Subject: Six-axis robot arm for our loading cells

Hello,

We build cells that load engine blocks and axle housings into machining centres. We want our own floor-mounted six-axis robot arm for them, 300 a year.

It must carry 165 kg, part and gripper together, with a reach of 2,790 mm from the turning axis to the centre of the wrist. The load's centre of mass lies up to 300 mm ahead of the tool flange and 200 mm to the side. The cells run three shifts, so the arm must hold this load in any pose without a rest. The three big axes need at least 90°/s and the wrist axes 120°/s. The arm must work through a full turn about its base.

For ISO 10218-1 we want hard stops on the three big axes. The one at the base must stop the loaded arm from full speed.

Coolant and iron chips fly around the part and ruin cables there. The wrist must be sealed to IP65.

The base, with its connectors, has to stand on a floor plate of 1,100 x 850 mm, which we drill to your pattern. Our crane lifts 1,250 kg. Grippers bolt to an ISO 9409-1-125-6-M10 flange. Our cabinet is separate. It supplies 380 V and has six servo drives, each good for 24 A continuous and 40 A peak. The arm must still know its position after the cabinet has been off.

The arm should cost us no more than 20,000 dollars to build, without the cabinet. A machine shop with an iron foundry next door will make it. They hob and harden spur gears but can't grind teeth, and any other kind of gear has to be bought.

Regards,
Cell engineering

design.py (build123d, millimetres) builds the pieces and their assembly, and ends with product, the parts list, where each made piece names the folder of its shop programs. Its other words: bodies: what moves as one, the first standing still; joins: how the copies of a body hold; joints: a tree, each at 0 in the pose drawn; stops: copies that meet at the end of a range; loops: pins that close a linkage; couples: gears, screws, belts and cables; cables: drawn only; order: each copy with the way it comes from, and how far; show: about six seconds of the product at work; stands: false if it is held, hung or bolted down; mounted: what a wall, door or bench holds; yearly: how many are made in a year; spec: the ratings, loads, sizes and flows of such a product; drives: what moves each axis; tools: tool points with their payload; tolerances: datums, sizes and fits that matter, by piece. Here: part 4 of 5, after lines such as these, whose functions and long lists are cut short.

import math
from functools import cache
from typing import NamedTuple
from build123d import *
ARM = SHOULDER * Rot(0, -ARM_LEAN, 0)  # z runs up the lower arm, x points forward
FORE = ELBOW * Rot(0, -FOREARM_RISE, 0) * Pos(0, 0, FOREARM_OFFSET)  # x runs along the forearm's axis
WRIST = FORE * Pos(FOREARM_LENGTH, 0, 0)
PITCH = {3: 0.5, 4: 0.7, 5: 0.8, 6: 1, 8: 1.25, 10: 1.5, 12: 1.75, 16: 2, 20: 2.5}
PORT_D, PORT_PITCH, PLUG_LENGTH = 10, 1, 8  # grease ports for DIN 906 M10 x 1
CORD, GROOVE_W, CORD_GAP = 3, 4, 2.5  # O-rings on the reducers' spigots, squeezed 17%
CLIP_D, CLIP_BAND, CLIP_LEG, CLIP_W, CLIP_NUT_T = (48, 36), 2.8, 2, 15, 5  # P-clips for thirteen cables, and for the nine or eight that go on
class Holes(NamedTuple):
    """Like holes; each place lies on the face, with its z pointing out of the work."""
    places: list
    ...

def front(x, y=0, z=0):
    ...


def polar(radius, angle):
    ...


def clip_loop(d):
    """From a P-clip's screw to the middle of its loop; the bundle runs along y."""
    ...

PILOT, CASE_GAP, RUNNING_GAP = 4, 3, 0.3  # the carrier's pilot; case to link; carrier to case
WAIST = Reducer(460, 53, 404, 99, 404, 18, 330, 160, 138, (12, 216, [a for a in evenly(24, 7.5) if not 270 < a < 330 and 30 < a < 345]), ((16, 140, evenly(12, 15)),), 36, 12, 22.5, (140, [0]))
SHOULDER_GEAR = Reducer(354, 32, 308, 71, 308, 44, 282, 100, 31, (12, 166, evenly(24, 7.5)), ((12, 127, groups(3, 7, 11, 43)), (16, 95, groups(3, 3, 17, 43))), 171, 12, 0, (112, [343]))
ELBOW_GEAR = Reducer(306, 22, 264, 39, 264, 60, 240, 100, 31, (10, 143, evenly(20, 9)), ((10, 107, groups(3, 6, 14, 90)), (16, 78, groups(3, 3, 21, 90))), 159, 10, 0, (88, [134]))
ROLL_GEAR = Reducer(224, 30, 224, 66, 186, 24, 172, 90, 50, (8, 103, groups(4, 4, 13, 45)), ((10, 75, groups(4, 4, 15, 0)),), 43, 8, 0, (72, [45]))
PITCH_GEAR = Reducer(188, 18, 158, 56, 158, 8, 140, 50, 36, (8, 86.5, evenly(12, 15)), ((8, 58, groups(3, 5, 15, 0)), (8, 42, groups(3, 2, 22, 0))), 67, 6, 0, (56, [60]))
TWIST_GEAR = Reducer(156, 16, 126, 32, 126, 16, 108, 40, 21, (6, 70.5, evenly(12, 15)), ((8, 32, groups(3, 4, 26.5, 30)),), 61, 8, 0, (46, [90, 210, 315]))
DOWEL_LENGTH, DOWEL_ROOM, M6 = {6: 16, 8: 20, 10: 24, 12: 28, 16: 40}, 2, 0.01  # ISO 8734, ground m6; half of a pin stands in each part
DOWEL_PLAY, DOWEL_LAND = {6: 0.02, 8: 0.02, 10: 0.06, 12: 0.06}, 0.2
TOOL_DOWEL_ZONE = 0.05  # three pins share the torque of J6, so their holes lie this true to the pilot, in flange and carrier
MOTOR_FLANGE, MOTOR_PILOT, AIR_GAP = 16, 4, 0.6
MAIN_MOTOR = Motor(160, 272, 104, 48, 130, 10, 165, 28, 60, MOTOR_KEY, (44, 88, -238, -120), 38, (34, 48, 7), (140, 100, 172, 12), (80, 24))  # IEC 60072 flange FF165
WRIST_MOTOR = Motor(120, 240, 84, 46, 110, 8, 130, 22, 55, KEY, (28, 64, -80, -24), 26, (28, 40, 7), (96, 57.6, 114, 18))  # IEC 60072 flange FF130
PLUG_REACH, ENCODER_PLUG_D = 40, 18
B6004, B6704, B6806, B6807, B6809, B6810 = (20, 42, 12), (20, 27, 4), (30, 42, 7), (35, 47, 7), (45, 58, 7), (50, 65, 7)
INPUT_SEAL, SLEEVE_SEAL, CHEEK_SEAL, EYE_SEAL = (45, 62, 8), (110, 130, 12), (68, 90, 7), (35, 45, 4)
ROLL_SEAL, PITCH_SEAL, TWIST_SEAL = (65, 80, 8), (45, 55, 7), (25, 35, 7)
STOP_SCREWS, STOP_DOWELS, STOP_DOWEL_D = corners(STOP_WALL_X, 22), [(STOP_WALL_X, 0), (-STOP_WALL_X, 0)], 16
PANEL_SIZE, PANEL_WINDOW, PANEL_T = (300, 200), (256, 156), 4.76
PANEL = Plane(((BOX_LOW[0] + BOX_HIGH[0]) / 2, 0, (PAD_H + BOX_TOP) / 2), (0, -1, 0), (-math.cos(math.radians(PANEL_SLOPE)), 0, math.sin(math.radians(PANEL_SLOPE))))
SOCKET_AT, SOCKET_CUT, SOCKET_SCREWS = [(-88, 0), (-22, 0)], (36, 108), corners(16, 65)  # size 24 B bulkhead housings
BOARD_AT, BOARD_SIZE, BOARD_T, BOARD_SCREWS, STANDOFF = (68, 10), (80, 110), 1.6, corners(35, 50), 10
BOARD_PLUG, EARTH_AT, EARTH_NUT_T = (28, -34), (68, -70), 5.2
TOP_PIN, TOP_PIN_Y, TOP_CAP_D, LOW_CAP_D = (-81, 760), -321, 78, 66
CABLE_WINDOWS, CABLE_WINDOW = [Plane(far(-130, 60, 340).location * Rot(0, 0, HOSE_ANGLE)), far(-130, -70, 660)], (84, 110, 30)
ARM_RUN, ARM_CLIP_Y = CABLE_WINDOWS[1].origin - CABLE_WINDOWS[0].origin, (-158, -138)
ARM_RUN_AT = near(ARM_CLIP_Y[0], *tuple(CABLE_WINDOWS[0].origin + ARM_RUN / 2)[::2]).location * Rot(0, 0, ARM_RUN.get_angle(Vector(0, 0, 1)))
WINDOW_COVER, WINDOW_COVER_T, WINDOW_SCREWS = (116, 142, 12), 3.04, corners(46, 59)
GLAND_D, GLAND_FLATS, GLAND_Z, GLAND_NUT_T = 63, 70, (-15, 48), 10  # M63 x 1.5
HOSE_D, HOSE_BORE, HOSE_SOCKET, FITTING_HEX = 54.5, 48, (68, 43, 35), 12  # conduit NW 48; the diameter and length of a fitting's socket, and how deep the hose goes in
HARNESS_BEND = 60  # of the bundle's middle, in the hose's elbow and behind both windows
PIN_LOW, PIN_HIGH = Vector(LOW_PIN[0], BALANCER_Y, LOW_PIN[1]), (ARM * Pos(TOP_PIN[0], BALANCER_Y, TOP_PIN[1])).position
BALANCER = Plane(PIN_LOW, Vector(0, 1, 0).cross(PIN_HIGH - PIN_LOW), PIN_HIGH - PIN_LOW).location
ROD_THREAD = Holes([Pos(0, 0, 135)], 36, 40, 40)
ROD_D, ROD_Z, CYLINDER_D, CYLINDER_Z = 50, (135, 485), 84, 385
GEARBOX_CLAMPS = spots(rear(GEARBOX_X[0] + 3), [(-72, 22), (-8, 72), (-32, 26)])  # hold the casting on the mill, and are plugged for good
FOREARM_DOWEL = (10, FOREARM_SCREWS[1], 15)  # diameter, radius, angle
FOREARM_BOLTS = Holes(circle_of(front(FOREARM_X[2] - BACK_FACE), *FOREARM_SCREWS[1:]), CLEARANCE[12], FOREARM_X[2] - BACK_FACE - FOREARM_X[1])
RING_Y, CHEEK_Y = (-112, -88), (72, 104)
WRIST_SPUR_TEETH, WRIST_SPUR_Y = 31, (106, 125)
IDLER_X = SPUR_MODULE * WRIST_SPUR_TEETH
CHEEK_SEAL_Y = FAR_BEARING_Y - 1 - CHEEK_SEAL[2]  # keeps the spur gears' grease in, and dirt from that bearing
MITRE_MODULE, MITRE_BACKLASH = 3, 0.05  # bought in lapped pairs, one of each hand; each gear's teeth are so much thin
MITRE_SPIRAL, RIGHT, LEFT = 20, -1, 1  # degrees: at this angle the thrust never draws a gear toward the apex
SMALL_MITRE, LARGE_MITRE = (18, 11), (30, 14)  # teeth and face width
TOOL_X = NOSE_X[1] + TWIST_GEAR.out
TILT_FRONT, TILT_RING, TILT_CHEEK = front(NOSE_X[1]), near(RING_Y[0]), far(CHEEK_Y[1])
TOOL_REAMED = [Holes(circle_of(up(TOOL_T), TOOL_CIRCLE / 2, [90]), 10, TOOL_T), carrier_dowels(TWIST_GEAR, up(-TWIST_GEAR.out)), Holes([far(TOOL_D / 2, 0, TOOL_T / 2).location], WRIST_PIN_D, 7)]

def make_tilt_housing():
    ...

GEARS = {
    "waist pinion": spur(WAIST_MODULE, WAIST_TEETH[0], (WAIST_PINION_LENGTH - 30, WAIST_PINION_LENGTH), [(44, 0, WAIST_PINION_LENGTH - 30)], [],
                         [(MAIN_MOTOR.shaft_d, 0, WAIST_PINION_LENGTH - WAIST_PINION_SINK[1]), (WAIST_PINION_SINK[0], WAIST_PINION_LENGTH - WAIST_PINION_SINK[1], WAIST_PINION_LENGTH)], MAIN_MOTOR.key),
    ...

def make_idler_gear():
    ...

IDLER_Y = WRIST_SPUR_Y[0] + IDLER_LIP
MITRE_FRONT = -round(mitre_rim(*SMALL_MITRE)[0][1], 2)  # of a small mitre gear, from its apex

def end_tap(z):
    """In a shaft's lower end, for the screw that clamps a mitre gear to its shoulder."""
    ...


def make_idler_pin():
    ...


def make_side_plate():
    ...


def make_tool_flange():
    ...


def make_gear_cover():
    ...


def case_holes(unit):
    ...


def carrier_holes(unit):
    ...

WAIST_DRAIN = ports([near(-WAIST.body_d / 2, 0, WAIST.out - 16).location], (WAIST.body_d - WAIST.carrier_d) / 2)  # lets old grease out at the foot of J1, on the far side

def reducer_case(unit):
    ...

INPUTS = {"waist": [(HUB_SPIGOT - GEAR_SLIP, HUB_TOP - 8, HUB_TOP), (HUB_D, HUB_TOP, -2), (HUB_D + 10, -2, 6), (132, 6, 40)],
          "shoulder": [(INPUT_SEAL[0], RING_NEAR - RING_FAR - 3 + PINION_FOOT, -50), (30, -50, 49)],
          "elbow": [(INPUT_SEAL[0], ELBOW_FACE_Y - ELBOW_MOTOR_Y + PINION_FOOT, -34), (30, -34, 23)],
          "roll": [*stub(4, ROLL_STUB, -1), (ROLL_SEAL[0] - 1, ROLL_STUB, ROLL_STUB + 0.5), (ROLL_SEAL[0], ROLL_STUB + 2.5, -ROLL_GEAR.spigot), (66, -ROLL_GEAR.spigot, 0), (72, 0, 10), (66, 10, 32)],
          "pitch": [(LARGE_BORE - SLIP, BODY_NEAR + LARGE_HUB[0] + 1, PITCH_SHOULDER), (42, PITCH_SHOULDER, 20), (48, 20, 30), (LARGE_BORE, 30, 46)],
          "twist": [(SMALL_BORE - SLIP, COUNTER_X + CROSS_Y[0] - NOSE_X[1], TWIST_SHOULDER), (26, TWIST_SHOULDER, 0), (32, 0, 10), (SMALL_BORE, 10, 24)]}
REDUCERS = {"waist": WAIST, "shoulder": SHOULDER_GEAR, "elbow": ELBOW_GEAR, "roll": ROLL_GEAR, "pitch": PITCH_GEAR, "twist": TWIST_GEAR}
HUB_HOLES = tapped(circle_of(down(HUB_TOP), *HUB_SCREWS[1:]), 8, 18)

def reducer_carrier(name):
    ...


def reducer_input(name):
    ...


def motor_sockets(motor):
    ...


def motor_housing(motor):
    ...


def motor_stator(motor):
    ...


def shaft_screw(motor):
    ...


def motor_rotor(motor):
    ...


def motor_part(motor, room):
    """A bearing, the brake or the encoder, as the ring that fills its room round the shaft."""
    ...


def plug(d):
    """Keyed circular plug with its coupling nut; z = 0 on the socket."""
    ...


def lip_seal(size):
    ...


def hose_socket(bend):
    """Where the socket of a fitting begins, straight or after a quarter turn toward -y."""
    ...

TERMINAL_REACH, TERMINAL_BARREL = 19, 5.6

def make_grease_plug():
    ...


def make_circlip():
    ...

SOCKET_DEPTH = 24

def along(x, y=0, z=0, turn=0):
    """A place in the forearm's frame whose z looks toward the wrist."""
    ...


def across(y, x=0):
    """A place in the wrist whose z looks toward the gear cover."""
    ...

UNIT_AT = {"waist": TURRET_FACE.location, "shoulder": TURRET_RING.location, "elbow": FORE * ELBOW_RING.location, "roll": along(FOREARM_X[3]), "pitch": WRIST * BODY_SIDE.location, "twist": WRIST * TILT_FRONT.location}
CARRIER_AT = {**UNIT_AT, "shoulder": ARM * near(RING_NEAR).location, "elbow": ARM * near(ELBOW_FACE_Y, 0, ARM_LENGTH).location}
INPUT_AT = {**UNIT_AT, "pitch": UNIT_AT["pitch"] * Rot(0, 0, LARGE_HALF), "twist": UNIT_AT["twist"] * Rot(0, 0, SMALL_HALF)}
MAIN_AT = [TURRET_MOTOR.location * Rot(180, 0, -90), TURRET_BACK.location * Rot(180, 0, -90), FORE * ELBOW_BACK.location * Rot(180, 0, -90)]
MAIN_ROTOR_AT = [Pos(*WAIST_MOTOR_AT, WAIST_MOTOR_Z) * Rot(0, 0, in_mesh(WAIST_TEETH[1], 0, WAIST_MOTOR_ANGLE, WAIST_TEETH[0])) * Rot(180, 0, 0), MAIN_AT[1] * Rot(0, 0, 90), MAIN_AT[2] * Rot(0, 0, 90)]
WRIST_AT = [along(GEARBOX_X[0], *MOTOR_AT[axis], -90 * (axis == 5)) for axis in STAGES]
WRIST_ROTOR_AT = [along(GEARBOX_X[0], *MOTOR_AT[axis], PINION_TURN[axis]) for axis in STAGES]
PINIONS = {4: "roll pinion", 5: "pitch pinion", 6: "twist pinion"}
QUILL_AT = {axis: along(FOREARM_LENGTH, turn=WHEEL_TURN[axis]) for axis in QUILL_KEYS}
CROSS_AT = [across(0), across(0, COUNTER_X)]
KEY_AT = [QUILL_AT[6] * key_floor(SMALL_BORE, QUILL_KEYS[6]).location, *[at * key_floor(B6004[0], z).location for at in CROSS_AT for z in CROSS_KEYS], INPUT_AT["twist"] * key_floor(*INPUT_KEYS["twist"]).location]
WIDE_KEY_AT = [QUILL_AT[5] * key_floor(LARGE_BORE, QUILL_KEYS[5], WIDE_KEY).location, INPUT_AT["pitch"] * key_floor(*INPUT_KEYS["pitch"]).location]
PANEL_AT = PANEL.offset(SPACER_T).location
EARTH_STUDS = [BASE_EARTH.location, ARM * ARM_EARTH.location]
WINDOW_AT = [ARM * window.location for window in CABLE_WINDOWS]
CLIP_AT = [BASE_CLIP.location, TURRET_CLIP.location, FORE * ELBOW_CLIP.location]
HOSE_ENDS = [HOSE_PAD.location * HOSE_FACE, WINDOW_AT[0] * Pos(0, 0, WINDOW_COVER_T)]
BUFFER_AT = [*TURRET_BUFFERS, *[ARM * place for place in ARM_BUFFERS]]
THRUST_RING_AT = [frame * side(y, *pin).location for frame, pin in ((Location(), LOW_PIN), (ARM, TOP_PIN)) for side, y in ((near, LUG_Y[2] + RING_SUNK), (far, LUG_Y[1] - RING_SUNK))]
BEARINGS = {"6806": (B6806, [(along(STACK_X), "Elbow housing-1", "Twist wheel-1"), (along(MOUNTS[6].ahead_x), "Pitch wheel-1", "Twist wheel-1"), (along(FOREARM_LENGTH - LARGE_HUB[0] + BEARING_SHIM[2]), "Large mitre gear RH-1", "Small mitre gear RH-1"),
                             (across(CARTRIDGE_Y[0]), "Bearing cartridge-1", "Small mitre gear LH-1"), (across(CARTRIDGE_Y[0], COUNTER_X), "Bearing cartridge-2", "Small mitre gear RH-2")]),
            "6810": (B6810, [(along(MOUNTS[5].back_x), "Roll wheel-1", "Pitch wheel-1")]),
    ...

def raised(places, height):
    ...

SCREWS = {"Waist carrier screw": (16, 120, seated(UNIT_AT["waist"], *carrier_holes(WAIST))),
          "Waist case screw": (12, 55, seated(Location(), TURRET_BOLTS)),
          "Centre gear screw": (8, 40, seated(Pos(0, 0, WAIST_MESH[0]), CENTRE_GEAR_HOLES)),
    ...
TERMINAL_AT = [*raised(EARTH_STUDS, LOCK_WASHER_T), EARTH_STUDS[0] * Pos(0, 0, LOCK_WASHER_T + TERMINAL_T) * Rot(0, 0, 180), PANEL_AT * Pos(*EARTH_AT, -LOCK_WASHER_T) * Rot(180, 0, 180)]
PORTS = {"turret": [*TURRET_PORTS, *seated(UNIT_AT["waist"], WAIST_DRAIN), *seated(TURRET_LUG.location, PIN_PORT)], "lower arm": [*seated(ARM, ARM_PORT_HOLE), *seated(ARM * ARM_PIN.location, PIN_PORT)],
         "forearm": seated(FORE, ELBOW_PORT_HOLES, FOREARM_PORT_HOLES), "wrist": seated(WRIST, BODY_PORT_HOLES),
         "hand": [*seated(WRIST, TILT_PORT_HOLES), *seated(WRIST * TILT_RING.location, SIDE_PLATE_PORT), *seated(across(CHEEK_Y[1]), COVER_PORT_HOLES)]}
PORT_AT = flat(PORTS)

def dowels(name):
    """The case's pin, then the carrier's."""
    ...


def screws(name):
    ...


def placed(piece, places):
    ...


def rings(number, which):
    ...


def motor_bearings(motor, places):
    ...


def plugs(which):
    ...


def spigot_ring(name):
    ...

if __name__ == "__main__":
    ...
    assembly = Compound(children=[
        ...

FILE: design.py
        across(0, IDLER_X) * make_idler_pin(),  # Idler pin-1
        across(WRIST_SPUR_Y[0], IDLER_X) * make_idler_gear(),  # Idler gear-1
        *placed(make_circlip(), [*[at * Pos(0, 0, WRIST_SPUR_Y[1] + 0.05) for at in CROSS_AT], across(IDLER_Y + B6004[2] + 0.05, IDLER_X), QUILL_AT[6] * Pos(0, 0, 0.05 - MITRE_FRONT)]),  # Circlip
        WRIST * make_tilt_housing(),  # Tilt housing-1
        across(CHEEK_SEAL_Y) * lip_seal(CHEEK_SEAL),  # Cheek seal-1
        WRIST * TILT_RING.location * make_side_plate(),  # Side plate-1
        across(CHEEK_Y[1]) * make_gear_cover(),  # Gear cover-1
        WRIST * front(TOOL_X).location * make_tool_flange(),  # Tool flange-1
        UNIT_AT["waist"] * reducer_case(WAIST),  # Waist reducer case-1
        CARRIER_AT["waist"] * reducer_carrier("waist"),  # Waist reducer carrier-1

        INPUT_AT["waist"] * reducer_input("waist"),  # Waist reducer input-1
        spigot_ring("waist"),  # Waist O-ring-1
        *dowels("waist"),  # Waist dowel
        UNIT_AT["shoulder"] * reducer_case(SHOULDER_GEAR),  # Shoulder reducer case-1
        CARRIER_AT["shoulder"] * reducer_carrier("shoulder"),  # Shoulder reducer carrier-1
        INPUT_AT["shoulder"] * reducer_input("shoulder"),  # Shoulder reducer input-1
        spigot_ring("shoulder"),  # Shoulder O-ring-1
        *dowels("shoulder"),  # Shoulder dowel
        UNIT_AT["elbow"] * reducer_case(ELBOW_GEAR),  # Elbow reducer case-1
        CARRIER_AT["elbow"] * reducer_carrier("elbow"),  # Elbow reducer carrier-1
        INPUT_AT["elbow"] * reducer_input("elbow"),  # Elbow reducer input-1
        spigot_ring("elbow"),  # Elbow O-ring-1
        *dowels("elbow"),  # Elbow dowel
        UNIT_AT["roll"] * reducer_case(ROLL_GEAR),  # Roll reducer case-1
        CARRIER_AT["roll"] * reducer_carrier("roll"),  # Roll reducer carrier-1
        INPUT_AT["roll"] * reducer_input("roll"),  # Roll reducer input-1
        spigot_ring("roll"),  # Roll O-ring-1
        *dowels("roll"),  # Roll dowel
        UNIT_AT["pitch"] * reducer_case(PITCH_GEAR),  # Pitch reducer case-1
        CARRIER_AT["pitch"] * reducer_carrier("pitch"),  # Pitch reducer carrier-1
        INPUT_AT["pitch"] * reducer_input("pitch"),  # Pitch reducer input-1
        spigot_ring("pitch"),  # Pitch O-ring-1
        *dowels("pitch"),  # Pitch dowel
        UNIT_AT["twist"] * reducer_case(TWIST_GEAR),  # Twist reducer case-1
        CARRIER_AT["twist"] * reducer_carrier("twist"),  # Twist reducer carrier-1
        INPUT_AT["twist"] * reducer_input("twist"),  # Twist reducer input-1
        spigot_ring("twist"),  # Twist O-ring-1
        *dowels("twist"),  # Twist dowel
        *placed(motor_housing(MAIN_MOTOR), MAIN_AT),  # Main motor housing
        *placed(motor_stator(MAIN_MOTOR), MAIN_AT),  # Main motor stator
        *placed(motor_rotor(MAIN_MOTOR), MAIN_ROTOR_AT),  # Main motor rotor
        *motor_bearings(MAIN_MOTOR, MAIN_AT),  # Main motor bearing
        *placed(lip_seal(MAIN_MOTOR.seal), raised(MAIN_AT, MOTOR_PILOT - MAIN_MOTOR.seal[2])),  # Main motor seal
        *placed(motor_part(MAIN_MOTOR, "brake"), MAIN_AT),  # Main motor brake
        *placed(motor_part(MAIN_MOTOR, "encoder"), MAIN_AT),  # Main motor encoder
        *placed(motor_housing(WRIST_MOTOR), WRIST_AT),  # Wrist motor housing
        *placed(motor_stator(WRIST_MOTOR), WRIST_AT),  # Wrist motor stator
        *placed(motor_rotor(WRIST_MOTOR), WRIST_ROTOR_AT),  # Wrist motor rotor
        *motor_bearings(WRIST_MOTOR, WRIST_AT),  # Wrist motor bearing
        *placed(lip_seal(WRIST_MOTOR.seal), raised(WRIST_AT, MOTOR_PILOT - WRIST_MOTOR.seal[2])),  # Wrist motor seal
        *placed(motor_part(WRIST_MOTOR, "brake"), WRIST_AT),  # Wrist motor brake
        *placed(motor_part(WRIST_MOTOR, "encoder"), WRIST_AT),  # Wrist motor encoder
        *placed(plug(MAIN_MOTOR.plug_d), plugs(0)[:3]),  # Main power plug
        *placed(plug(WRIST_MOTOR.plug_d), plugs(0)[3:]),  # Wrist power plug
        *placed(plug(ENCODER_PLUG_D), plugs(1)),  # Encoder plug
        *rings("6806", 0),  # Bearing 6806 outer ring
        *rings("6806", 1),  # Bearing 6806 inner ring
        *rings("6809", 0),  # Bearing 6809 outer ring
        *rings("6809", 1),  # Bearing 6809 inner ring
        *rings("6810", 0),  # Bearing 6810 outer ring
        *rings("6810", 1),  # Bearing 6810 inner ring
        *rings("6813", 0),  # Bearing 6813 outer ring
        *rings("6813", 1),  # Bearing 6813 inner ring
        *rings("6814", 0),  # Bearing 6814 outer ring
        *rings("6814", 1),  # Bearing 6814 inner ring
        *rings("6908", 0),  # Bearing 6908 outer ring
        *rings("6908", 1),  # Bearing 6908 inner ring
        *rings("6807", 0),  # Bearing 6807 outer ring
        *rings("6807", 1),  # Bearing 6807 inner ring
        *rings("6704", 0),  # Bearing 6704 outer ring
        *rings("6704", 1),  # Bearing 6704 inner ring
        *rings("6004", 0),  # Bearing 6004 outer ring
        *rings("6004", 1),  # Bearing 6004 inner ring
        *rings("6913", 0),  # Bearing 6913 outer ring
        *rings("6913", 1),  # Bearing 6913 inner ring
        *placed(make_grease_plug(), PORT_AT),  # Grease plug
        *screws("Waist carrier screw"),  # Waist carrier screw
        *screws("Waist case screw"),  # Waist case screw
        *screws("Centre gear screw"),  # Centre gear screw
        *screws("Main motor screw"),  # Main motor screw
        *screws("Shoulder case screw"),  # Shoulder case screw
        *screws("Hub outer screw"),  # Hub outer screw
        *screws("Hub inner screw"),  # Hub inner screw
        *screws("Elbow case screw"),  # Elbow case screw
        *screws("Head outer screw"),  # Head outer screw
        *screws("Head inner screw"),  # Head inner screw
        *screws("Shoulder input screw"),  # Shoulder input screw
        *screws("Elbow input screw"),  # Elbow input screw
        *screws("Waist pinion screw"),  # Waist pinion screw
        *screws("Roll pinion screw"),  # Roll pinion screw
        *screws("Pitch pinion screw"),  # Pitch pinion screw
        *screws("Twist pinion screw"),  # Twist pinion screw
        *screws("Wrist motor screw"),  # Wrist motor screw
        *screws("Forearm screw"),  # Forearm screw
        *screws("Roll case screw"),  # Roll case screw
        *screws("Wrist body screw"),  # Wrist body screw
        *screws("Pitch case screw"),  # Pitch case screw
        *screws("Side plate rim screw"),  # Side plate rim screw
        *screws("Side plate hub screw"),  # Side plate hub screw
        *screws("Cartridge screw"),  # Cartridge screw
        *screws("Mitre screw"),  # Mitre screw
        *screws("Twist case screw"),  # Twist case screw
        *screws("Tool flange screw"),  # Tool flange screw
        *screws("Gear cover screw"),  # Gear cover screw
        *screws("Pin cap screw"),  # Pin cap screw
        *screws("Buffer screw"),  # Buffer screw
        *screws("Waist stop screw"),  # Waist stop screw
        *screws("Waist dog screw"),  # Waist dog screw
        *screws("Window screw"),  # Window screw
        *screws("Clip screw"),  # Clip screw
        *screws("Arm clip screw"),  # Arm clip screw
        *screws("Hose bracket screw"),  # Hose bracket screw
        *screws("Panel screw"),  # Panel screw
        *screws("Socket screw"),  # Socket screw
        *screws("Hatch screw"),  # Hatch screw
        *screws("Standoff screw"),  # Standoff screw
        *screws("Board screw"),  # Board screw
        *screws("Earth screw"),  # Earth screw
        *screws("Earth stud screw"),  # Earth stud screw
    ])


# ---------------------------------------------------------------- product
def some(name, *numbers):
    return [f"{name}-{n}" for n in numbers]


def one(*names):
    return [f"{name}-1" for name in names]


def every(*names):
    return [f"{name}-{k + 1}" for name in names for k in range(len(SCREWS[name][2]))]


def point(place):
    return [round(v, 3) for v in place.position]


def way(place, sign=1):
    return [round(sign * v, 6) for v in place.z_axis.direction]


def threads(*patterns, pitch=None):
    return [{"male": False, "d": holes.d, "pitch": pitch or PITCH[holes.d], "from": point(p), "to": point(p * Pos(0, 0, -holes.thread))} for holes in patterns if holes.thread for p in holes.places]


def made(material, finish):
    return {"material": material, "finish": finish}


ORANGE, BLACK, IRON, GEAR_STEEL = "#e07a32 paint", "#1c1c1e paint", "ductile iron", "case-hardening steel 16MnCr5"
MADE = {"Base": made(IRON, BLACK), "Turret": made(IRON, ORANGE), "Lower arm": made(IRON, ORANGE), "Elbow housing": made(IRON, ORANGE), "Forearm": made("aluminium A356", ORANGE),
        "Wrist body": made(IRON, ORANGE), "Tilt housing": made(IRON, ORANGE), "Side plate": made("steel C45", ORANGE), "Gear cover": made("aluminium 6061-T6", ORANGE),
        "Tool flange": made("alloy steel 42CrMo4", "blackened steel"), "Lower pin": made(GEAR_STEEL, "blackened steel"), "Upper pin": made(GEAR_STEEL, "blackened steel"),
        **{name.capitalize(): made(GEAR_STEEL, "steel") for name in GEARS},
        **{name: made("steel C45", "steel") for name in ("Roll tube", "Pitch tube", "Twist shaft", "Cable sleeve", "Bearing cartridge")},
        **{name: made("alloy steel 42CrMo4", "steel") for name in ("Cross shaft", "Idler pin", "Pitch quill", "Twist quill")},
        "Connector panel": made("steel DC01", BLACK), "Battery hatch": made("steel DC01", BLACK), "Panel gasket": made("foam", "black rubber"), "Window cover": made("steel DC01", ORANGE), "Hose bracket": made("mild steel S235", ORANGE),
        "Cartridge shim": made("steel DC01", "steel"), "Thrust ring": made("phosphor bronze", "bronze"), "Battery board": made("FR4", "green plastic"), "Zero post": made("mild steel S235", "zinc steel"), "Buffer": made("rubber NBR", "#f0c030 plastic"),
        "Waist stop": made("alloy steel 42CrMo4", "blackened steel"), "Waist dog": made("steel C45", "blackened steel"), "Stop pin": made("alloy steel 42CrMo4", "blackened steel"),
        "Crush tube": made("mild steel S235", "blackened steel"), **{name: made("alloy steel 42CrMo4", "steel") for name in ("End cap", "Waist end cap", "Large end cap")}}


def bought(name, grams, finish="steel", material="steel", **more):
    return {"bought": name, "grams": grams, "finish": finish, "material": material, **more}


# name, and grams of case, carrier and input
REDUCER_DATA = {"waist": ("hollow cycloidal reducer 3100 N m, 36:1, with main bearings and lip seal", 39000, 42000, 3200), "shoulder": ("cycloidal reducer 5800 N m, 171:1, with main bearings and lip seal", 15500, 33000, 1000),
                "elbow": ("cycloidal reducer 4900 N m, 159:1, with main bearings and lip seal", 9500, 21000, 900), "roll": ("hollow cycloidal reducer 1100 N m, 43:1, with main bearings and lip seal", 8000, 10000, 950),
                "pitch": ("cycloidal reducer 1100 N m, 67:1, with main bearings and lip seal", 3000, 5000, 480), "twist": ("cycloidal reducer 600 N m, 61:1, with main bearings and lip seal", 1900, 2400, 180)}
# name, and grams of housing, stator, rotor, bearing, seal, brake and encoder
MOTOR_DATA = {"Main": (MAIN_MOTOR, "AC servo motor 6.6 kW, 42 N m at 1500 rpm, 3000 rpm at most, with oil seal, 24 V brake, 17-bit absolute encoder", 7400, 9000, 6500, 250, 14, 2500, 300),
              "Wrist": (WRIST_MOTOR, "AC servo motor 3 kW, 14.3 N m at 2000 rpm, 2800 rpm at most, with oil seal, 24 V brake, 17-bit absolute encoder", 3200, 3700, 3000, 170, 10, 1100, 120)}
BEARING_GRAMS = {"6806": 24, "6809": 40, "6810": 52, "6813": 128, "6814": 138, "6908": 112, "6807": 28, "6704": 6, "6004": 68, "6913": 210}
GAS_SPRING, GLAND = "nitrogen gas spring balancer, 25 kN open and 32 kN closed, rod 50, stroke 200", "cable gland M63 x 1.5, cable 34 to 48 mm, nylon, with a slit insert for nine cables"
GLAND_THREAD = [{"male": True, "d": GLAND_D, "pitch": 1.5, "from": [0, 0, 0], "to": [0, 0, GLAND_Z[0]]}]
BOUGHT = {**{name: {"bought": f"ISO4762 M{size}x{length}", "finish": "blackened steel"} for name, (size, length, _) in SCREWS.items()},
          "Balancer eye": bought(GAS_SPRING, 6000, "#222224 paint", threads=threads(ROD_THREAD, pitch=2)),
          "Balancer rod": bought(GAS_SPRING, 6800, "chrome", threads=[{"male": True, "d": ROD_THREAD.d, "pitch": 2, "from": [0, 0, ROD_Z[0]], "to": [0, 0, ROD_Z[0] - ROD_THREAD.thread + 6]}]),
          "Balancer cylinder": bought(GAS_SPRING, 14000, BLACK),
          "Eye bearing": bought("needle roller bearing NK35/20 without inner ring, 35 x 45 x 20, 31 kN", 70), "Pinion bearing": bought("drawn cup needle bearing HK2516, 25 x 32 x 16", 27),
          **{name: bought("rotary shaft seal {} x {} x {}, type A, nbr".format(*size), grams, "black rubber", "rubber")
             for name, size, grams in (("Sleeve seal", SLEEVE_SEAL, 90), ("Input seal", INPUT_SEAL, 22), ("Roll seal", ROLL_SEAL, 26), ("Pitch seal", PITCH_SEAL, 11),
                                       ("Twist seal", TWIST_SEAL, 7), ("Cheek seal", CHEEK_SEAL, 36), ("Eye seal", EYE_SEAL, 4))},
          **{f"{title} mitre gear {code}": bought(f"spiral mitre gear, module {MITRE_MODULE}, {teeth} teeth, {MITRE_SPIRAL} degrees {hand} hand, case-hardened and lapped with its mate, hub finished to size", grams)
             for title, (teeth, _), grams in (("Small", SMALL_MITRE, 175), ("Large", LARGE_MITRE, 620)) for code, hand in (("RH", "right"), ("LH", "left"))},
          "Input bolt seal": bought("bonded seal M10, 10.7 x 16 x 1.5, nitrile", 1, "zinc steel"),
          **{name: bought(f"cushioned cable clamp DIN 3016-1, {d} x 15, with a long tab for M6", 26, "zinc steel") for name, d in zip(("Waist clip", "Elbow clip"), CLIP_D)},
          "Gland insert": bought(GLAND, 22, "black rubber", "rubber"),
          "Cable gland": bought(GLAND, 119, "black plastic", "PA6", threads=GLAND_THREAD),
          **{name: bought(f"conduit fitting M63 x 1.5 for corrugated hose NW 48, {shape}, nylon", grams, "black plastic", "PA6", threads=GLAND_THREAD)
             for name, shape, grams in (("Hose fitting", "straight", 120), ("Hose elbow", "curved 90 degrees", 190))},
          "Arm clip": bought(f"cushioned cable clamp DIN 3016-1, {CLIP_D[1]} x 15, with an M6 weld nut on a long tab", 29, "zinc steel", threads=threads(Holes([Pos(0, 0, CLIP_LEG + CLIP_NUT_T)], 6, CLIP_NUT_T, CLIP_NUT_T))),
          "Gland nut": bought("lock nut M63 x 1.5 for cable glands, nylon", 13, "black plastic", "PA6", threads=threads(Holes([Pos(0, 0, GLAND_NUT_T)], GLAND_D, GLAND_NUT_T, GLAND_NUT_T), pitch=1.5)),
          "Panel spacer": bought("round spacer M6 x 4, plain, outside 10", 1.5, "zinc steel"), "Buffer sleeve": bought("round spacer M8 x 6, plain, outside 11", 1.9, "zinc steel"),
          "Forearm washer": bought("hardened washer 13 x 24 x 2.5, 300 HV, ISO 7089", 6.3, "zinc steel"),
          "Large shim": bought("laminated shim 35 x 41 x 1, peels by 0.05", 2.8), "Small shim": bought("laminated shim 20 x 28 x 1, peels by 0.05", 2.3), "Bearing shim": bought("laminated shim 36 x 42 x 0.5, peels by 0.05", 1.4),
          "Stop dowel": bought(f"parallel pin ISO 8734 - {STOP_DOWEL_D} m6 x {DOWEL_LENGTH[STOP_DOWEL_D]}, hardened", 62.5),
          **{f"{title} dowel": bought(f"straight diamond locating pin {d} x {DOWEL_LENGTH[d]}, shank m6, head {d - DOWEL_PLAY[d]:g}, hardened", round(5.3e-3 * d * d * DOWEL_LENGTH[d], 1))
             for title, d in (("Forearm", FOREARM_DOWEL[0]), *[(key.capitalize(), unit.dowel) for key, unit in REDUCERS.items()])},
          "Wide key": bought("parallel key DIN 6885-3 A 10 x 6 x 20, steel C45", 8.4), "Bore circlip": bought("bore circlip DIN 472 62 x 2, groove 65 x 2.15", 12, "blackened steel", "spring steel", flexible=True),
          "Key": bought("parallel key DIN6885 A 6 x 6 x 20, steel C45", 5.3), "Circlip": bought("shaft circlip DIN 471 20 x 1.2, groove 19 x 1.3", 1.3, "blackened steel", "spring steel", flexible=True),
          "Grease plug": bought("screw plug DIN906 M10 x 1, hexagon socket 5", 4, "blackened steel", threads=[{"male": True, "d": PORT_D, "pitch": PORT_PITCH, "from": [0, 0, 0], "to": [0, 0, -PLUG_LENGTH]}]),
          "Power socket": bought("heavy-duty panel socket 24 B, modular, 20 x 40 A for the motors and 12 x 10 A for the brakes", 420, "grey paint", "aluminium"),
          "Signal socket": bought("heavy-duty panel socket 24 B, 64 poles, 10 A", 380, "grey paint", "aluminium"),
          "Standoff": bought("hexagon standoff M3 x 10, tapped through", 1.6, "brass", "brass", threads=threads(Holes([Pos(0, 0, STANDOFF)], 3, STANDOFF, STANDOFF))),
          "Ring terminal": bought("earth lug for M6, crimped on 6 mm2, tinned", 2, "zinc steel", "copper"), "Earth nut": {"bought": "ISO4032 M6"}, "Earth washer": bought("toothed lock washer DIN 6797 A 6.4", 0.3, "zinc steel"),
          **{name: bought(text, grams, BLACK, "aluminium", threads=[{"male": True, "d": d - 3, "pitch": 1, "from": [0, 0, 0], "to": [0, 0, -9]}])
             for name, text, grams, d in (("Main power plug", "servo power plug, shell 22, keyed, 6 poles, 630 V 46 A", 110, MAIN_MOTOR.plug_d), ("Wrist power plug", "servo power plug M23, keyed, 6 poles, 630 V 30 A", 55, WRIST_MOTOR.plug_d),
                                          ("Encoder plug", "encoder plug M15, keyed, 8 poles, shielded", 25, ENCODER_PLUG_D))}}
for key, (text, case, carrier, shaft) in REDUCER_DATA.items():
    unit, title = REDUCERS[key], key.capitalize()
    BOUGHT[f"{title} reducer case"] = bought(text, case, "#3a3b3d paint" if key == "waist" else BLACK, threads=threads(case_holes(unit)) + threads(WAIST_DRAIN, pitch=PORT_PITCH) * (key == "waist"))
    BOUGHT[f"{title} reducer carrier"] = bought(text, carrier, threads=threads(*carrier_holes(unit)))
    BOUGHT[f"{title} reducer input"] = bought(text, shaft, threads=threads(HUB_HOLES) if key == "waist" else threads(end_tap(INPUTS[key][0][1])) * (key in ("pitch", "twist")))
    BOUGHT[f"{title} O-ring"] = {"bought": f"ORING {unit.spigot_d - 2 * CORD_GAP:g}x{CORD}", "material": "rubber NBR"}
for title, (motor, text, *grams) in MOTOR_DATA.items():
    looks = {"housing": ("#241c19 paint", "aluminium"), "stator": ("copper", "steel"), "rotor": ("steel", "steel"), "bearing": ("steel", "steel"), "seal": ("black rubber", "rubber"), "brake": ("zinc steel", "steel"), "encoder": ("green plastic", "plastic")}
    BOUGHT |= {f"{title} motor {part}": bought(text, weight, *look) for (part, look), weight in zip(looks.items(), grams)}
    BOUGHT[f"{title} motor housing"]["threads"] = threads(*motor_sockets(motor), pitch=1)
    BOUGHT[f"{title} motor rotor"]["threads"] = threads(shaft_screw(motor))
for number, (size, _) in BEARINGS.items():
    BOUGHT |= {f"Bearing {number} {side} ring": bought(f"deep groove ball bearing {number}-2RS, sealed, {size[0]} x {size[1]} x {size[2]}", BEARING_GRAMS[number] / 2) for side in ("outer", "inner")}


def motor_copies(title, k, rotor=True):
    fixed = [f"{title} motor {part}-{k}" for part in ("housing", "stator", "seal", "brake", "encoder")] + some(f"{title} motor bearing", 2 * k - 1, 2 * k)
    return fixed + some(f"{title} motor rotor", k) * rotor


def motor_fittings(title, k):
    """Its four screws and two plugs."""
    n = k + 3 * (title == "Wrist")
    return [*some(f"{title} motor screw", *range(4 * k - 3, 4 * k + 1)), f"{title} power plug-{k}", f"Encoder plug-{n}"]


def motor_frame(title, k):
    return motor_copies(title, k, rotor=False) + motor_fittings(title, k)


def bearing(number, k=1):
    return [f"Bearing {number} outer ring-{k}", f"Bearing {number} inner ring-{k}"]


def reducer(title):
    return one(*[f"{title} reducer {part}" for part in ("case", "carrier", "input")])


def buffers(*numbers):
    return [copy for name in ("Buffer", "Buffer sleeve", "Buffer screw") for copy in some(name, *numbers)]


def eye_parts(*numbers):
    return [*some("Eye bearing", *numbers), *some("Eye seal", *numbers)]


def carrier_pins(title):
    return some(f"{title} dowel", *range(2, 2 + len(REDUCERS[title.lower()].carrier_dowels[1])))


def case_of(title):
    return one(f"{title} reducer case", f"{title} O-ring", f"{title} dowel")


def carrier_of(title):
    return [f"{title} reducer carrier-1", *carrier_pins(title)]


FOREARM_WASHERS = some("Forearm washer", *range(1, len(FOREARM_BOLTS.places) + 1))
BODIES = {
    "base": [*one("Base", "Cable sleeve", "Waist stop", "Zero post"), *carrier_of("Waist")],
    "stop pin": [*one("Stop pin"), *some("Crush tube", 1, 2)],
    "turret": [*one("Turret", "Waist dog", "Sleeve seal", "Input seal", "Lower pin"), *some("Thrust ring", 1, 2), *case_of("Waist"), *case_of("Shoulder"), *buffers(1, 2), *motor_frame("Main", 1), *motor_frame("Main", 2),
               *every("Waist case screw", "Shoulder case screw", "Waist dog screw", "Hose bracket screw"), *every("Pin cap screw")[:6], "Waist clip-2", "Clip screw-2", *one("Hose bracket", "Hose fitting"), "Gland nut-3"],
    "centre gear": [*one("Centre gear", "Waist reducer input"), *every("Centre gear screw")],
    "J1 rotor": one("Main motor rotor", "Waist pinion", "Waist end cap", "Waist pinion screw"),
    "lower arm": [*one("Lower arm", "Upper pin"), *carrier_of("Shoulder"), *carrier_of("Elbow"), *buffers(3, 4), *some("Thrust ring", 3, 4), *[f"{name}-2" for name in ("Earth washer", "Ring terminal", "Earth stud screw")],
                  *some("Window cover", 1, 2), *some("Gland nut", 1, 2), *one("Hose elbow", "Cable gland", "Gland insert", "Arm clip", "Arm clip screw"),
                  *every("Hub outer screw", "Hub inner screw", "Head outer screw", "Head inner screw", "Window screw"), *every("Pin cap screw")[6:]],
    "J2 rotor": ["Main motor rotor-2", "Shoulder reducer input-1", "Shoulder input screw-1", "Input bolt seal-1"],
    "balancer rod": [*one("Balancer eye", "Balancer rod"), *eye_parts(1, 2)],
    "balancer cylinder": ["Balancer cylinder-1", *eye_parts(3, 4)],
    "forearm": [*one("Elbow housing", "Forearm", "Forearm dowel", "Pinion bearing", "Elbow clip"), *some("Roll seal", 1, 2), *case_of("Elbow"), *case_of("Roll"), "Input seal-2", "Clip screw-3", *motor_frame("Main", 3),
                *[c for k in (1, 2, 3) for c in motor_frame("Wrist", k)], *every("Elbow case screw", "Forearm screw", "Roll case screw"), *FOREARM_WASHERS],
    "J3 rotor": ["Main motor rotor-3", "Elbow reducer input-1", "Elbow input screw-1", "Input bolt seal-2"],
    "J4 rotor": one("Wrist motor rotor", "Roll pinion", "Roll pinion screw"),
    "J5 rotor": ["Wrist motor rotor-2", "Pitch pinion-1", "End cap-1", "Pitch pinion screw-1"],
    "J6 rotor": ["Wrist motor rotor-3", "Twist pinion-1", "End cap-2", "Twist pinion screw-1"],
    "roll tube": one("Roll tube", "Roll wheel", "Pitch seal", "Roll reducer input"),
    "pitch wheel": one("Pitch wheel", "Twist seal"),
    "twist wheel": one("Twist wheel"),
    "wrist": [*one("Wrist body", "Bearing cartridge", "Cartridge shim", "Bore circlip"), *carrier_of("Roll"), *case_of("Pitch"), *every("Wrist body screw", "Pitch case screw"), *every("Cartridge screw")[:4]],
    "pitch tube": one("Pitch tube", "Pitch quill", "Large mitre gear RH", "Wide key", "Large shim", "Bearing shim"),
    "twist shaft": [*one("Twist shaft", "Twist quill", "Small mitre gear RH", "Key"), "Circlip-4"],
    "pitch input": ["Pitch reducer input-1", "Large mitre gear LH-1", "Wide key-2", "Large shim-2", "Large end cap-1", "Mitre screw-4"],
    "cross shaft": [*one("Cross shaft", "Circlip", "Mitre screw"), "End cap-3", "Small mitre gear LH-1", *some("Key", 2, 3)],
    "hand": [*one("Tilt housing", "Side plate", "Gear cover", "Idler pin", "Cheek seal"), *carrier_of("Pitch"), *case_of("Twist"), "Bearing cartridge-2", "Cartridge shim-2", "Circlip-3",
             *every("Side plate rim screw", "Side plate hub screw", "Twist case screw", "Gear cover screw"), *every("Cartridge screw")[4:]],
    "first spur": one("Wrist spur gear"),
    "idler": one("Idler gear"),
    "counter shaft": [*[f"{name}-2" for name in ("Cross shaft", "Wrist spur gear", "Circlip", "Mitre screw")], "End cap-4", "Small mitre gear RH-2", *some("Key", 4, 5)],
    "twist input": ["Twist reducer input-1", "Small mitre gear LH-2", "Key-6", "Small shim-1", "End cap-5", "Mitre screw-3"],
    "flange": [*one("Tool flange"), *carrier_of("Twist"), *every("Tool flange screw")]}
for k, body in enumerate((body for body, places in PORTS.items() for _ in places), 1):
    BODIES[body].append(f"Grease plug-{k}")
RING_SEATS = [pair for number, (_, uses) in BEARINGS.items() for k, (_, *holders) in enumerate(uses, 1) for pair in zip(bearing(number, k), holders)]
for ring, holder in RING_SEATS:
    next(copies for copies in BODIES.values() if holder in copies).append(ring)
PRESSED = [*[(ring, holder) for ring, holder in RING_SEATS if holder == "Idler gear-1" or "inner" in ring and holder != "Idler pin-1"],
           *[(pin, f"{title} reducer {part}-1") for title in map(str.capitalize, REDUCERS) for part, pins in (("case", one(f"{title} dowel")), ("carrier", carrier_pins(title))) for pin in pins],
           ("Forearm dowel-1", "Elbow housing-1"), ("Stop dowel-1", "Base-1"), ("Stop dowel-2", "Base-1"), ("Zero post-1", "Base-1"), ("Idler pin-1", "Tilt housing-1"),
           ("Sleeve seal-1", "Turret-1"), ("Input seal-1", "Turret-1"), ("Input seal-2", "Elbow housing-1"), ("Pinion bearing-1", "Elbow housing-1"), ("Roll seal-1", "Forearm-1"), ("Roll seal-2", "Forearm-1"),
           ("Pitch seal-1", "Roll wheel-1"), ("Twist seal-1", "Pitch wheel-1"), ("Cheek seal-1", "Tilt housing-1"),
           *[(copy, "Balancer eye-1") for copy in eye_parts(1, 2)], *[(copy, "Balancer cylinder-1") for copy in eye_parts(3, 4)]]
BONDED = [("Cable sleeve-1", "Base-1"), ("Crush tube-1", "Stop pin-1"), ("Crush tube-2", "Stop pin-1")]  # none carries a drive

AXES = ["J1", "J2", "J3", "J4", "J5", "J6"]
X, Y, Z = way(along(0)), [0, 1, 0], [0, 0, 1]  # X runs along the forearm
BACK, NEAR, DOWN = way(along(0), -1), [0, -1, 0], [0, 0, -1]


def hinge(name, on, moves, at, axis, span=None):
    return {"name": name, "type": "hinge", "on": on, "moves": moves, "at": point(at), "axis": axis, **({"range": span} if span else {})}


def axis_of(name, *words):
    """One of the six axes; it runs while the controller holds the other five."""
    return {**hinge(name, *words), "after": {other: 0 for other in AXES if other != name}}


def turning(body, on, at, axis):
    return hinge(body, on, body, at, axis)


def geared(follows, drive, ratio, *between, **more):
    return {"follows": follows, "drive": drive, "ratio": ratio, "between": list(between), **more}


def through_reducer(follows, drive, sign, title):
    return geared(follows, drive, sign * REDUCERS[title.lower()].ratio, f"{title} reducer input-1", f"{title} reducer carrier-1", unit=True)


def drive(joint, title, k, rated, peak, speed, **more):
    return {"joint": joint, "by": [f"{title} motor stator-{k}", f"{title} motor rotor-{k}"], "rated": rated, "peak": peak, "speed": speed, "brake": True, **more}


def put(copies, direction=None, travel=0, **more):
    return {"put": copies, **({"from": direction, "travel": travel} if direction else {}), **more}


def fasten(name, part=slice(None)):
    """Screws of one set that all come the same way."""
    _, length, places = SCREWS[name]
    return put(every(name)[part], way(places[part][0]), length + 2)


def moves(*steps):
    """A way out of its place in several straight moves: (direction, distance) each."""
    return [[round(v * distance, 3) for v in direction] for direction, distance in steps]


def fasten_round(copies, length, first):
    """Screws or washers round a waist of the forearm or wrist, brought in from the side a quarter at a time."""
    quarter = len(copies) // 4
    return [put(copies[k * quarter:(k + 1) * quarter], path=moves((X, length + 3), (way(along(0, turn=first + 90 * k) * Rot(0, 90, 0)), 120))) for k in range(4)]


def bench(name, steps, direction, travel):
    return [{"group": name, "steps": steps}, put([f"@{name}"], direction, travel)]


def fit_motor(title, k):
    n = k - 1 + 3 * (title == "Wrist")
    return [fasten(f"{title} motor screw", slice(4 * k - 4, 4 * k)), put([f"{title} power plug-{k}", f"Encoder plug-{n + 1}"], way(plugs(0)[n]), 12)]


def geared_motor(title, k, pinion, cap, shaft):
    screw = fasten(f"{pinion} screw".replace(" reducer", ""))
    steps = [put(motor_copies(title, k)), put(one(pinion), shaft, 60), *([put([cap], shaft, 10), screw] if cap else [{**screw, "travel": 120}])]
    return [*bench(f"{pinion} with motor", steps, [-v for v in shaft], 185), *fit_motor(title, k)]


def fit_reducer(title, direction, travel, *more):
    parts, back = reducer(title)[:2] if title in ("Shoulder", "Elbow") else reducer(title), UNIT_AT[title.lower()]
    pins = [put(one(f"{title} dowel"), way(back, -1), 16), put(carrier_pins(title), way(back), 16)]
    return bench(f"{title} reducer", [put(parts), put(one(f"{title} O-ring"), in_place="opened"), *pins, *more], direction, travel)


def with_bearings(copy, *pressed, then=()):
    """Each bearing is pressed on by its inner ring, on the bench: (number, copy, direction, travel)."""
    return {"group": copy.lower(), "steps": [put([copy]), *[put(bearing(number, k), *coming) for number, k, *coming in pressed], *then]}


def fit(group, *coming, **more):
    return [group, put([f"@{group['group']}"], *coming, **more)]


def clamp_mitre(k, cap, direction):
    return [put([cap], direction, 12), fasten("Mitre screw", slice(k - 1, k))]


def cartridge(k):
    """A cross shaft in its bearings, with its mitre gear; the spur gear follows once the flange is screwed down."""
    steps = [put([f"Bearing cartridge-{k}"]), *fit(with_bearings(f"Cross shaft-{k}", ("6004", k, Y, 38)), Y, 86), put([f"Key-{2 * k}"], path=moves((X, 5), (NEAR, 26))),
             *fit(with_bearings(("Small mitre gear LH-1", "Small mitre gear RH-2")[k - 1], ("6806", 3 + k, Y, 10)), NEAR, 30), *clamp_mitre(k, f"End cap-{k + 2}", NEAR), put([f"Cartridge shim-{k}"], NEAR, 68)]
    return [*bench(f"cartridge {k}", steps, Y, 104), fasten("Cartridge screw", slice(4 * k - 4, 4 * k)), *[put(one("Cheek seal"), Y, 50), put(bearing("6913"), Y, 42)] * (k == 1),
            put([f"Key-{2 * k + 1}"], path=moves((X, 5), (Y, 26))), put([f"Wrist spur gear-{k}"], Y, 26), put([f"Circlip-{k}"], Y, 5)]


def fit_buffer(k):
    return [put([f"Buffer-{k}"], way(BUFFER_AT[k - 1]), 20), put([f"Buffer sleeve-{k}"], way(BUFFER_AT[k - 1]), 28), fasten("Buffer screw", slice(k - 1, k))]


def thrust_ring(k, *then):
    """Goes into its seat from between the lugs."""
    return put([f"Thrust ring-{k}"], path=moves((way(THRUST_RING_AT[k - 1]), 14), *then))


def earth_stud(k, *terminals):
    outward = way(EARTH_STUDS[k - 1])
    return [put([f"Earth washer-{k}"], outward, 5), *[put([f"Ring terminal-{n}"], outward, 8) for n in terminals], fasten("Earth stud screw", slice(k - 1, k))]


def through_ball(copies, *first):
    """Goes into the wrist body by the opening of the pitch reducer."""
    return put(copies, path=moves(*first, (NEAR, 120)))


def clip(copy, k):
    return [put([copy], way(CLIP_AT[k]), 5), fasten("Clip screw", slice(k, k + 1))]


def window(k, *fitting):
    steps = [put([f"Window cover-{k}"]), put(one(*fitting), Y, 20), put([f"Gland nut-{k}"], NEAR, 16)]
    return [*bench(f"window {k}", steps, Y, 20), fasten("Window screw", slice(4 * k - 4, 4 * k))]


OUT = way(PANEL.location)
IN = way(PANEL.location, -1)
SWING = 17  # degrees by which the balancer swings out of the turret's fork
CLAMP_PLUGS = some("Grease plug", *[PORT_AT.index(place) + 1 for place in PORTS["forearm"][:len(GEARBOX_CLAMPS)]])
ORDER = [
    put(one("Base")), *clip("Waist clip-1", 0), *earth_stud(1, 1, 3), put(one("Cable sleeve"), Z, 40), put(one("Zero post"), Z, 20),
    put(some("Stop dowel", 1, 2), Z, 25), *bench("slider", [put(one("Stop pin")), put(["Crush tube-1"], Y, 8), put(["Crush tube-2"], NEAR, 8)], Z, 10), put(one("Waist stop"), Z, 95), fasten("Waist stop screw"),
    *fit_reducer("Waist", Z, 210), fasten("Waist carrier screw"), put(one("Centre gear"), Z, 70), fasten("Centre gear screw"),
    *bench("turret", [put(one("Turret")), put(one("Sleeve seal"), DOWN, 90), put(one("Input seal"), Y, 20), *[thrust_ring(k, (Z, 100)) for k in (1, 2)], *clip("Waist clip-2", 1),
                      put(one("Waist dog"), DOWN, 15), fasten("Waist dog screw"), *fit_buffer(1), *fit_buffer(2)], Z, 130), fasten("Waist case screw"),
    *geared_motor("Main", 1, "Waist pinion", "Waist end cap-1", DOWN),
    *fit_reducer("Shoulder", NEAR, 130), fasten("Shoulder case screw"), *geared_motor("Main", 2, "Shoulder reducer input", "Input bolt seal-1", NEAR),
    *bench("lower arm", [put(one("Lower arm")), *[thrust_ring(k, (way(ARM, -1), TOP_PIN[1] - CABLE_WINDOWS[1].origin.Z), (Y, 220)) for k in (3, 4)], *fit_buffer(3), *fit_buffer(4), *earth_stud(2, 2)], NEAR, 220), fasten("Hub outer screw"), fasten("Hub inner screw"),
    # The balancer goes in empty, and is charged with nitrogen once it is pinned
    {"group": "balancer", "steps": [put(one("Balancer eye", "Balancer rod", "Balancer cylinder")),
                                    *[put(some(name, k, k + 2), side, 30) for name in ("Eye bearing", "Eye seal") for k, side in ((1, NEAR), (2, Y))]]},
    put(["@balancer"], turn={"at": list(PIN_HIGH), "axis": Y, "angle": -SWING}, path=moves((way(BALANCER * Rot(0, -SWING, 0), -1), 730), (NEAR, 200))),
    put(one("Upper pin", "Lower pin"), NEAR, 135), fasten("Pin cap screw"),

    *bench("elbow", [put(one("Elbow housing")), put(CLAMP_PLUGS, BACK, 300), put(["Input seal-2"], Y, 20), put(one("Forearm dowel", "Pinion bearing"), X, 22), *fit_reducer("Elbow", NEAR, 140), fasten("Elbow case screw"),
                     *geared_motor("Main", 3, "Elbow reducer input", "Input bolt seal-2", NEAR), *clip("Elbow clip-1", 2)], Y, 60), fasten("Head outer screw"), fasten("Head inner screw"),
    # The wheels slide into each other, and the tubes on to their stubs, in plain view; the forearm then goes over them.
    *fit(with_bearings("Twist wheel-1", ("6806", 1, BACK, 10), ("6806", 2, X, 170)), X, 135),
    *fit(with_bearings("Pitch wheel-1", ("6810", 1, X, 145), ("6809", 1, X, 90), then=[put(one("Twist seal"), BACK, 20)]), X, 170),
    *fit(with_bearings("Roll wheel-1", ("6814", 1, X, 115), ("6813", 1, X, 65), then=[put(one("Pitch seal"), BACK, 80)]), X, 145),
    *[put(one(name), X, 900) for name in ("Twist shaft", "Pitch tube", "Roll tube")], *bench("forearm", [put(one("Forearm")), put(["Roll seal-1"], X, 55), put(["Roll seal-2"], BACK, 75)], X, 940),
    *fasten_round(FOREARM_WASHERS, 0, 30), *fasten_round(every("Forearm screw"), SCREWS["Forearm screw"][1], 30), *fit_reducer("Roll", X, 145), fasten("Roll case screw"),
    *bench("wrist body", [put(one("Wrist body")),
                          *bench("pitch quill", [*with_bearings("Pitch quill-1", ("6908", 1, BACK, 55), ("6807", 1, X, 35))["steps"], put(one("Large shim"), X, 28), put(one("Wide key"), way(WIDE_KEY_AT[0]), 8)], BACK, 190),
                          put(one("Bore circlip"), BACK, 50), through_ball(one("Large mitre gear RH"), (X, 25)), through_ball(one("Bearing shim"), (X, 14)),
                          *fit(with_bearings("Twist quill-1", ("6704", 1, X, 210)), BACK, 250), through_ball(one("Key"), (way(KEY_AT[0]), 4), (X, 32)),
                          *fit(with_bearings("Small mitre gear RH-1", ("6806", 3, BACK, 10)), path=moves((X, 32), (NEAR, 120))), through_ball(["Circlip-4"], (X, 6))], X, 50),
    *fasten_round(every("Wrist body screw"), SCREWS["Wrist body screw"][1], 0),
    # The braked motors come after the wrist, so that the wheels turn freely while the splines find their teeth.
    *[step for k, (name, cap) in enumerate(zip(PINIONS.values(), (None, "End cap-1", "End cap-2")), 1) for step in geared_motor("Wrist", k, name.capitalize(), cap, X)],
    put(one("Tilt housing"), X, 220),
    *fit_reducer("Pitch", NEAR, 90, put(["Large shim-2"], Y, 30), put(["Wide key-2"], path=moves((way(WIDE_KEY_AT[1]), 4), (Y, 30))), put(["Large mitre gear LH-1"], Y, 30), *clamp_mitre(4, "Large end cap-1", Y)), fasten("Pitch case screw"),
    put(one("Side plate"), NEAR, 20), fasten("Side plate hub screw"), *cartridge(1), fasten("Side plate rim screw"), *cartridge(2),
    put(one("Idler pin"), Y, 25), *bench("idler", [put(one("Idler gear")), put(bearing("6004", 3), Y, 20)], Y, 25), put(["Circlip-3"], Y, 8), put(one("Gear cover"), Y, 30), fasten("Gear cover screw"),
    *fit_reducer("Twist", X, 60, put(one("Small shim"), BACK, 30), put(["Key-6"], path=moves((way(KEY_AT[5]), 4), (BACK, 30))), put(["Small mitre gear LH-2"], BACK, 30), *clamp_mitre(3, "End cap-5", BACK)), fasten("Twist case screw"),
    put(one("Tool flange"), X, 14), fasten("Tool flange screw"),
    *[put([f"Grease plug-{k}"], way(at), 12) for k, at in enumerate(PORT_AT, 1) if f"Grease plug-{k}" not in CLAMP_PLUGS],
    # The harness comes with its hose, and is threaded here, plugs first, through the windows and the gland without its insert; its clips are opened to take it
    *bench("hose bracket", [put(one("Hose bracket")), put(one("Hose fitting"), way(HOSE_ENDS[0]), 20), put(["Gland nut-3"], way(HOSE_ENDS[0], -1), 12)], Y, 20), fasten("Hose bracket screw"),
    put(one("Arm clip"), path=moves((NEAR, 2), (way(ARM * ARM_RUN_AT * Rot(-90, 0, 0)), ARM_RUN.length / 2), (Y, 100))), fasten("Arm clip screw"),
    *window(1, "Hose elbow"), *window(2, "Cable gland", "Gland insert"), put(one("Panel gasket"), OUT, 10), put(some("Panel spacer", *range(1, 7)), OUT, 10),
    *bench("panel", [put(one("Connector panel")), put(one("Power socket", "Signal socket"), OUT, 30), fasten("Socket screw"), fasten("Earth screw"),
                     *[put([copy], IN, 16) for copy in ("Earth washer-3", "Ring terminal-4", "Earth nut-1")]], OUT, 50), fasten("Panel screw"),
    *bench("hatch", [put(one("Battery hatch")), put(some("Standoff", 1, 2, 3, 4), IN, 12), fasten("Standoff screw"), put(one("Battery board"), IN, 10), fasten("Board screw")], OUT, 40), fasten("Hatch screw")]


def lead(body, place, sign=1):
    return [body, point(place), way(place, sign)]


def via(body, at, direction):
    """A station of the harness, in the frame of that link."""
    return body, {"lower arm": ARM, "forearm": FORE}.get(body, Location()) * Plane(at, z_dir=direction).location


def in_clip(body, k, sign):
    """The turret's four cables and the earth wire lie on one side of the other eight, which moves those off the middle of the larger clips."""
    return body, Pos(0, -9 * (k < 2), 0) * CLIP_AT[k] * clip_loop(CLIP_D[k // 2]) * Rot(-90 * sign, 0, 0)


def in_fitting(k, depth):
    """Where the hose lies that deep in the socket of its fitting on the turret (0) or on the arm (1), looking toward the arm."""
    return ("turret", "lower arm")[k], HOSE_ENDS[k] * hose_socket(HARNESS_BEND * k) * Pos(0, 0, HOSE_SOCKET[1] - depth) * Rot(180 * k, 0, 0)


def in_window(k, z, sign):
    return "lower arm", WINDOW_AT[k] * Pos(0, 0, WINDOW_COVER_T + z) * Rot(90 - 90 * sign, 0, 0)


def on_wall(along_run):
    return "lower arm", ARM * ARM_RUN_AT * Pos(0, along_run, clip_loop(CLIP_D[1]).position.Z) * Rot(-90, 0, 0)


def untwisted(sideways, stations):
    """Turns each station about its own direction, so that the bundle runs through them all without a twist."""
    found, before = [], stations[0][1].z_axis.direction
    for body, place in stations:
        ahead = place.z_axis.direction
        if before.get_angle(ahead) > 0.01:
            sideways = sideways.rotate(Axis((0, 0, 0), before.cross(ahead)), before.get_angle(ahead))
        found.append((body, Plane(place.position, sideways, ahead).location))
        before = ahead
    return found


# The harness is a round bundle. It twists between the first two clips for J1, and has a slack loop between gland and clip for J3
# Across J2 it lies loose, earth wire and all, in 1080 of corrugated polyurethane hose, whose ends are 790 apart at most and whose bends stay over 120 in radius
UP_THE_WAIST = [via("base", (-290, -14, 159), (1, 0, 0)), in_clip("base", 0, 1), via("base", (0, 0, 270), Z), via("turret", (0, 0, 460), Z), in_clip("turret", 1, 1)]
SHOULDER_LOOP = [in_fitting(0, 0), via("turret", (-150, 232, 1040), (-0.75, 0.25, 0.6)), via("turret", (-330, 110, 1135), (-0.2, -1, 0)), via("lower arm", (-265, -72, 575), (0.8, -0.2, -0.6)), in_fitting(1, 0)]
IN_THE_ARM = [in_fitting(1, HOSE_SOCKET[1]), in_window(0, FITTING_HEX, -1), *[on_wall(k * (ARM_RUN.length / 2 - HARNESS_BEND)) for k in (-1, 0, 1)], in_window(1, FITTING_HEX, 1), in_window(1, GLAND_Z[1], 1)]
ELBOW_LOOP = [via("lower arm", (-155, 20, 750), (-0.6, -0.2, 0.7)), via("lower arm", (-380, -25, 890), (-0.2, 0.1, 1)), via("forearm", (-260, 25, -355), (0.8, -0.3, 0.6)), in_clip("forearm", 2, -1)]
ROUTE = untwisted(Vector(Y), [*UP_THE_WAIST, ("turret", HOSE_ENDS[0] * Pos(0, 0, GLAND_Z[0])), *SHOULDER_LOOP, *IN_THE_ARM, *ELBOW_LOOP])
HOSE = {"d": HOSE_D, "finish": "black plastic", "through": [lead(*station) for station in (in_fitting(0, HOSE_SOCKET[2]), *SHOULDER_LOOP, in_fitting(1, HOSE_SOCKET[2]))]}
# of each motor's power cable and encoder cable: place in the bundle, row in the socket, and how the pair lies in its last bends
IN_BUNDLE = [((21.8, 8.8), (5.2, 19)), ((20.3, -10.7), (10, -17.7)), ((-3.9, -8.4), (13.8, -0.4)), ((8.1, 7.8), (6.2, -1.7)), ((-8.9, 4.3), (8.2, -9.1)), ((-1.6, 12.2), (0.2, 3.2))]
EARTH_IN_BUNDLE = (4.9, -14.5)
SOCKET_ROWS, PAIR_TURN = [(0, 5, 2, 1, 4, 3), (4, 1, 3, 5, 2, 0)], [270, 45, 315, 225, 45, 90]
LAST_BENDS = [[via("turret", (-80, 145, 732), (-0.2, 1, 0)), via("turret", (-82, 215, 690), (0.3, 0.5, -0.8))],
              [via("turret", (-45, 145, 765), (0, 1, 0)), via("turret", (-120, 235, 630), (-0.1, 0.3, -1)), via("turret", (70, 290, 535), (1, 0, 0))],
              [via("forearm", (-165, 70, -150), (-0.1, 1, 0)), via("forearm", (-175, 150, -250), (0, 0.3, -1))],
              [via("forearm", (-220, 90, -120), (-0.2, 0.9, 0.3)), via("forearm", (-170, 165, -80), (1, 0.2, 0.1))],
              [via("forearm", (-145, -30, -90), (0.25, -0.4, 1))],
              [via("forearm", (-225, 50, -60), (-0.2, 0.5, 1)), via("forearm", (-190, 150, 40), (0.8, 0.5, 0.3))]]


def harness(axis, which):
    """The power and brake cable (0) or the encoder cable (1) of one motor, from its socket on the base to its plug."""
    body, stations = ("turret", ROUTE[:len(UP_THE_WAIST)]) if axis < 2 else ("forearm", ROUTE)
    start = PANEL_AT * Pos(SOCKET_AT[which][0], 17 * (SOCKET_ROWS[which][axis] - 2.5), PANEL_T - SOCKET_DEPTH)
    bundle = [lead(on, at * Pos(*IN_BUNDLE[axis][which])) for on, at in stations]
    ending = [lead(on, at * Pos(*polar(6 - 12.5 * which, PAIR_TURN[axis]))) for on, at in untwisted(stations[-1][1].x_axis.direction, [stations[-1], *LAST_BENDS[axis]])[1:]]
    return {"d": 7 if which else 16 if axis < 3 else 10, "finish": "black rubber", "through": [lead("base", start, -1), *bundle, *ending, lead(body, plugs(which)[axis] * Pos(0, 0, PLUG_REACH), -1)]}


def inside_panel(x, y, depth):
    return PANEL_AT * Pos(x, y, PANEL_T - depth)


def barrel(body, k, sign):
    """Where a wire leaves (1) or enters (-1) a ring terminal."""
    return lead(body, TERMINAL_AT[k - 1] * front(TERMINAL_REACH, 0, TERMINAL_BARREL / 2).location, sign)


def earth_wire(*stations):
    return {"d": 5, "finish": "green plastic", "through": list(stations)}


# The battery lead is long enough for the hatch to be lifted out and laid aside
BATTERY_LEAD = {"d": 4, "finish": "grey plastic", "through": [lead("base", inside_panel(BOARD_AT[0] - BOARD_PLUG[0], BOARD_AT[1] + BOARD_PLUG[1], STANDOFF + BOARD_T), -1),
                                                              lead("base", inside_panel(70, 10, 140) * Rot(-90, 0, 0)), lead("base", inside_panel(30, 50, 100)), lead("base", inside_panel(SOCKET_AT[1][0] + 10, 34, SOCKET_DEPTH))]}
EARTH_WIRES = [earth_wire(barrel("base", 4, 1), lead("base", inside_panel(-30, -72, 70) * Rot(0, -90, 0)), lead("base", inside_panel(SOCKET_AT[0][0] + 11, -50, SOCKET_DEPTH))),
               earth_wire(lead("base", inside_panel(SOCKET_AT[0][0] + 11, 50, SOCKET_DEPTH), -1), lead(*via("base", (-290, -40, 210), (1, -0.3, 0))), barrel("base", 1, -1)),
               earth_wire(barrel("base", 3, 1), lead(*via("base", (-275, 50, 195), (-0.6, 0, -1))), *[lead(on, at * Pos(*EARTH_IN_BUNDLE)) for on, at in ROUTE[1:-len(ELBOW_LOOP)]],
                          lead(*via("lower arm", (-66, -40, 615), (0, 0, -1))), lead(*via("lower arm", (-64, -92, 562), (0.2, -1, -0.3))), barrel("lower arm", 2, -1))]


product = {
    "name": "Six-axis industrial robot arm, 165 kg payload, 2790 mm reach",
    "yearly": 300,
    "pieces": {**{name: {"folder": name.lower().replace(" ", "_"), **words} for name, words in MADE.items()}, **BOUGHT},
    "bodies": BODIES,
    "tolerances": {"Tool flange": {"features": [{"at": point(place * Pos(0, 0, -PILOT)), "size": "H7", "position": TOOL_DOWEL_ZONE} for place in TOOL_REAMED[1].places]}, "together": [["Base", "Waist stop"]]},
    # Flat joints round grease (motors, carriers, forearm, gear cover) have a liquid gasket, which is not drawn
    "joins": [*[[*pair, "press"] for pair in PRESSED], *[[*pair, "glue"] for pair in BONDED]],
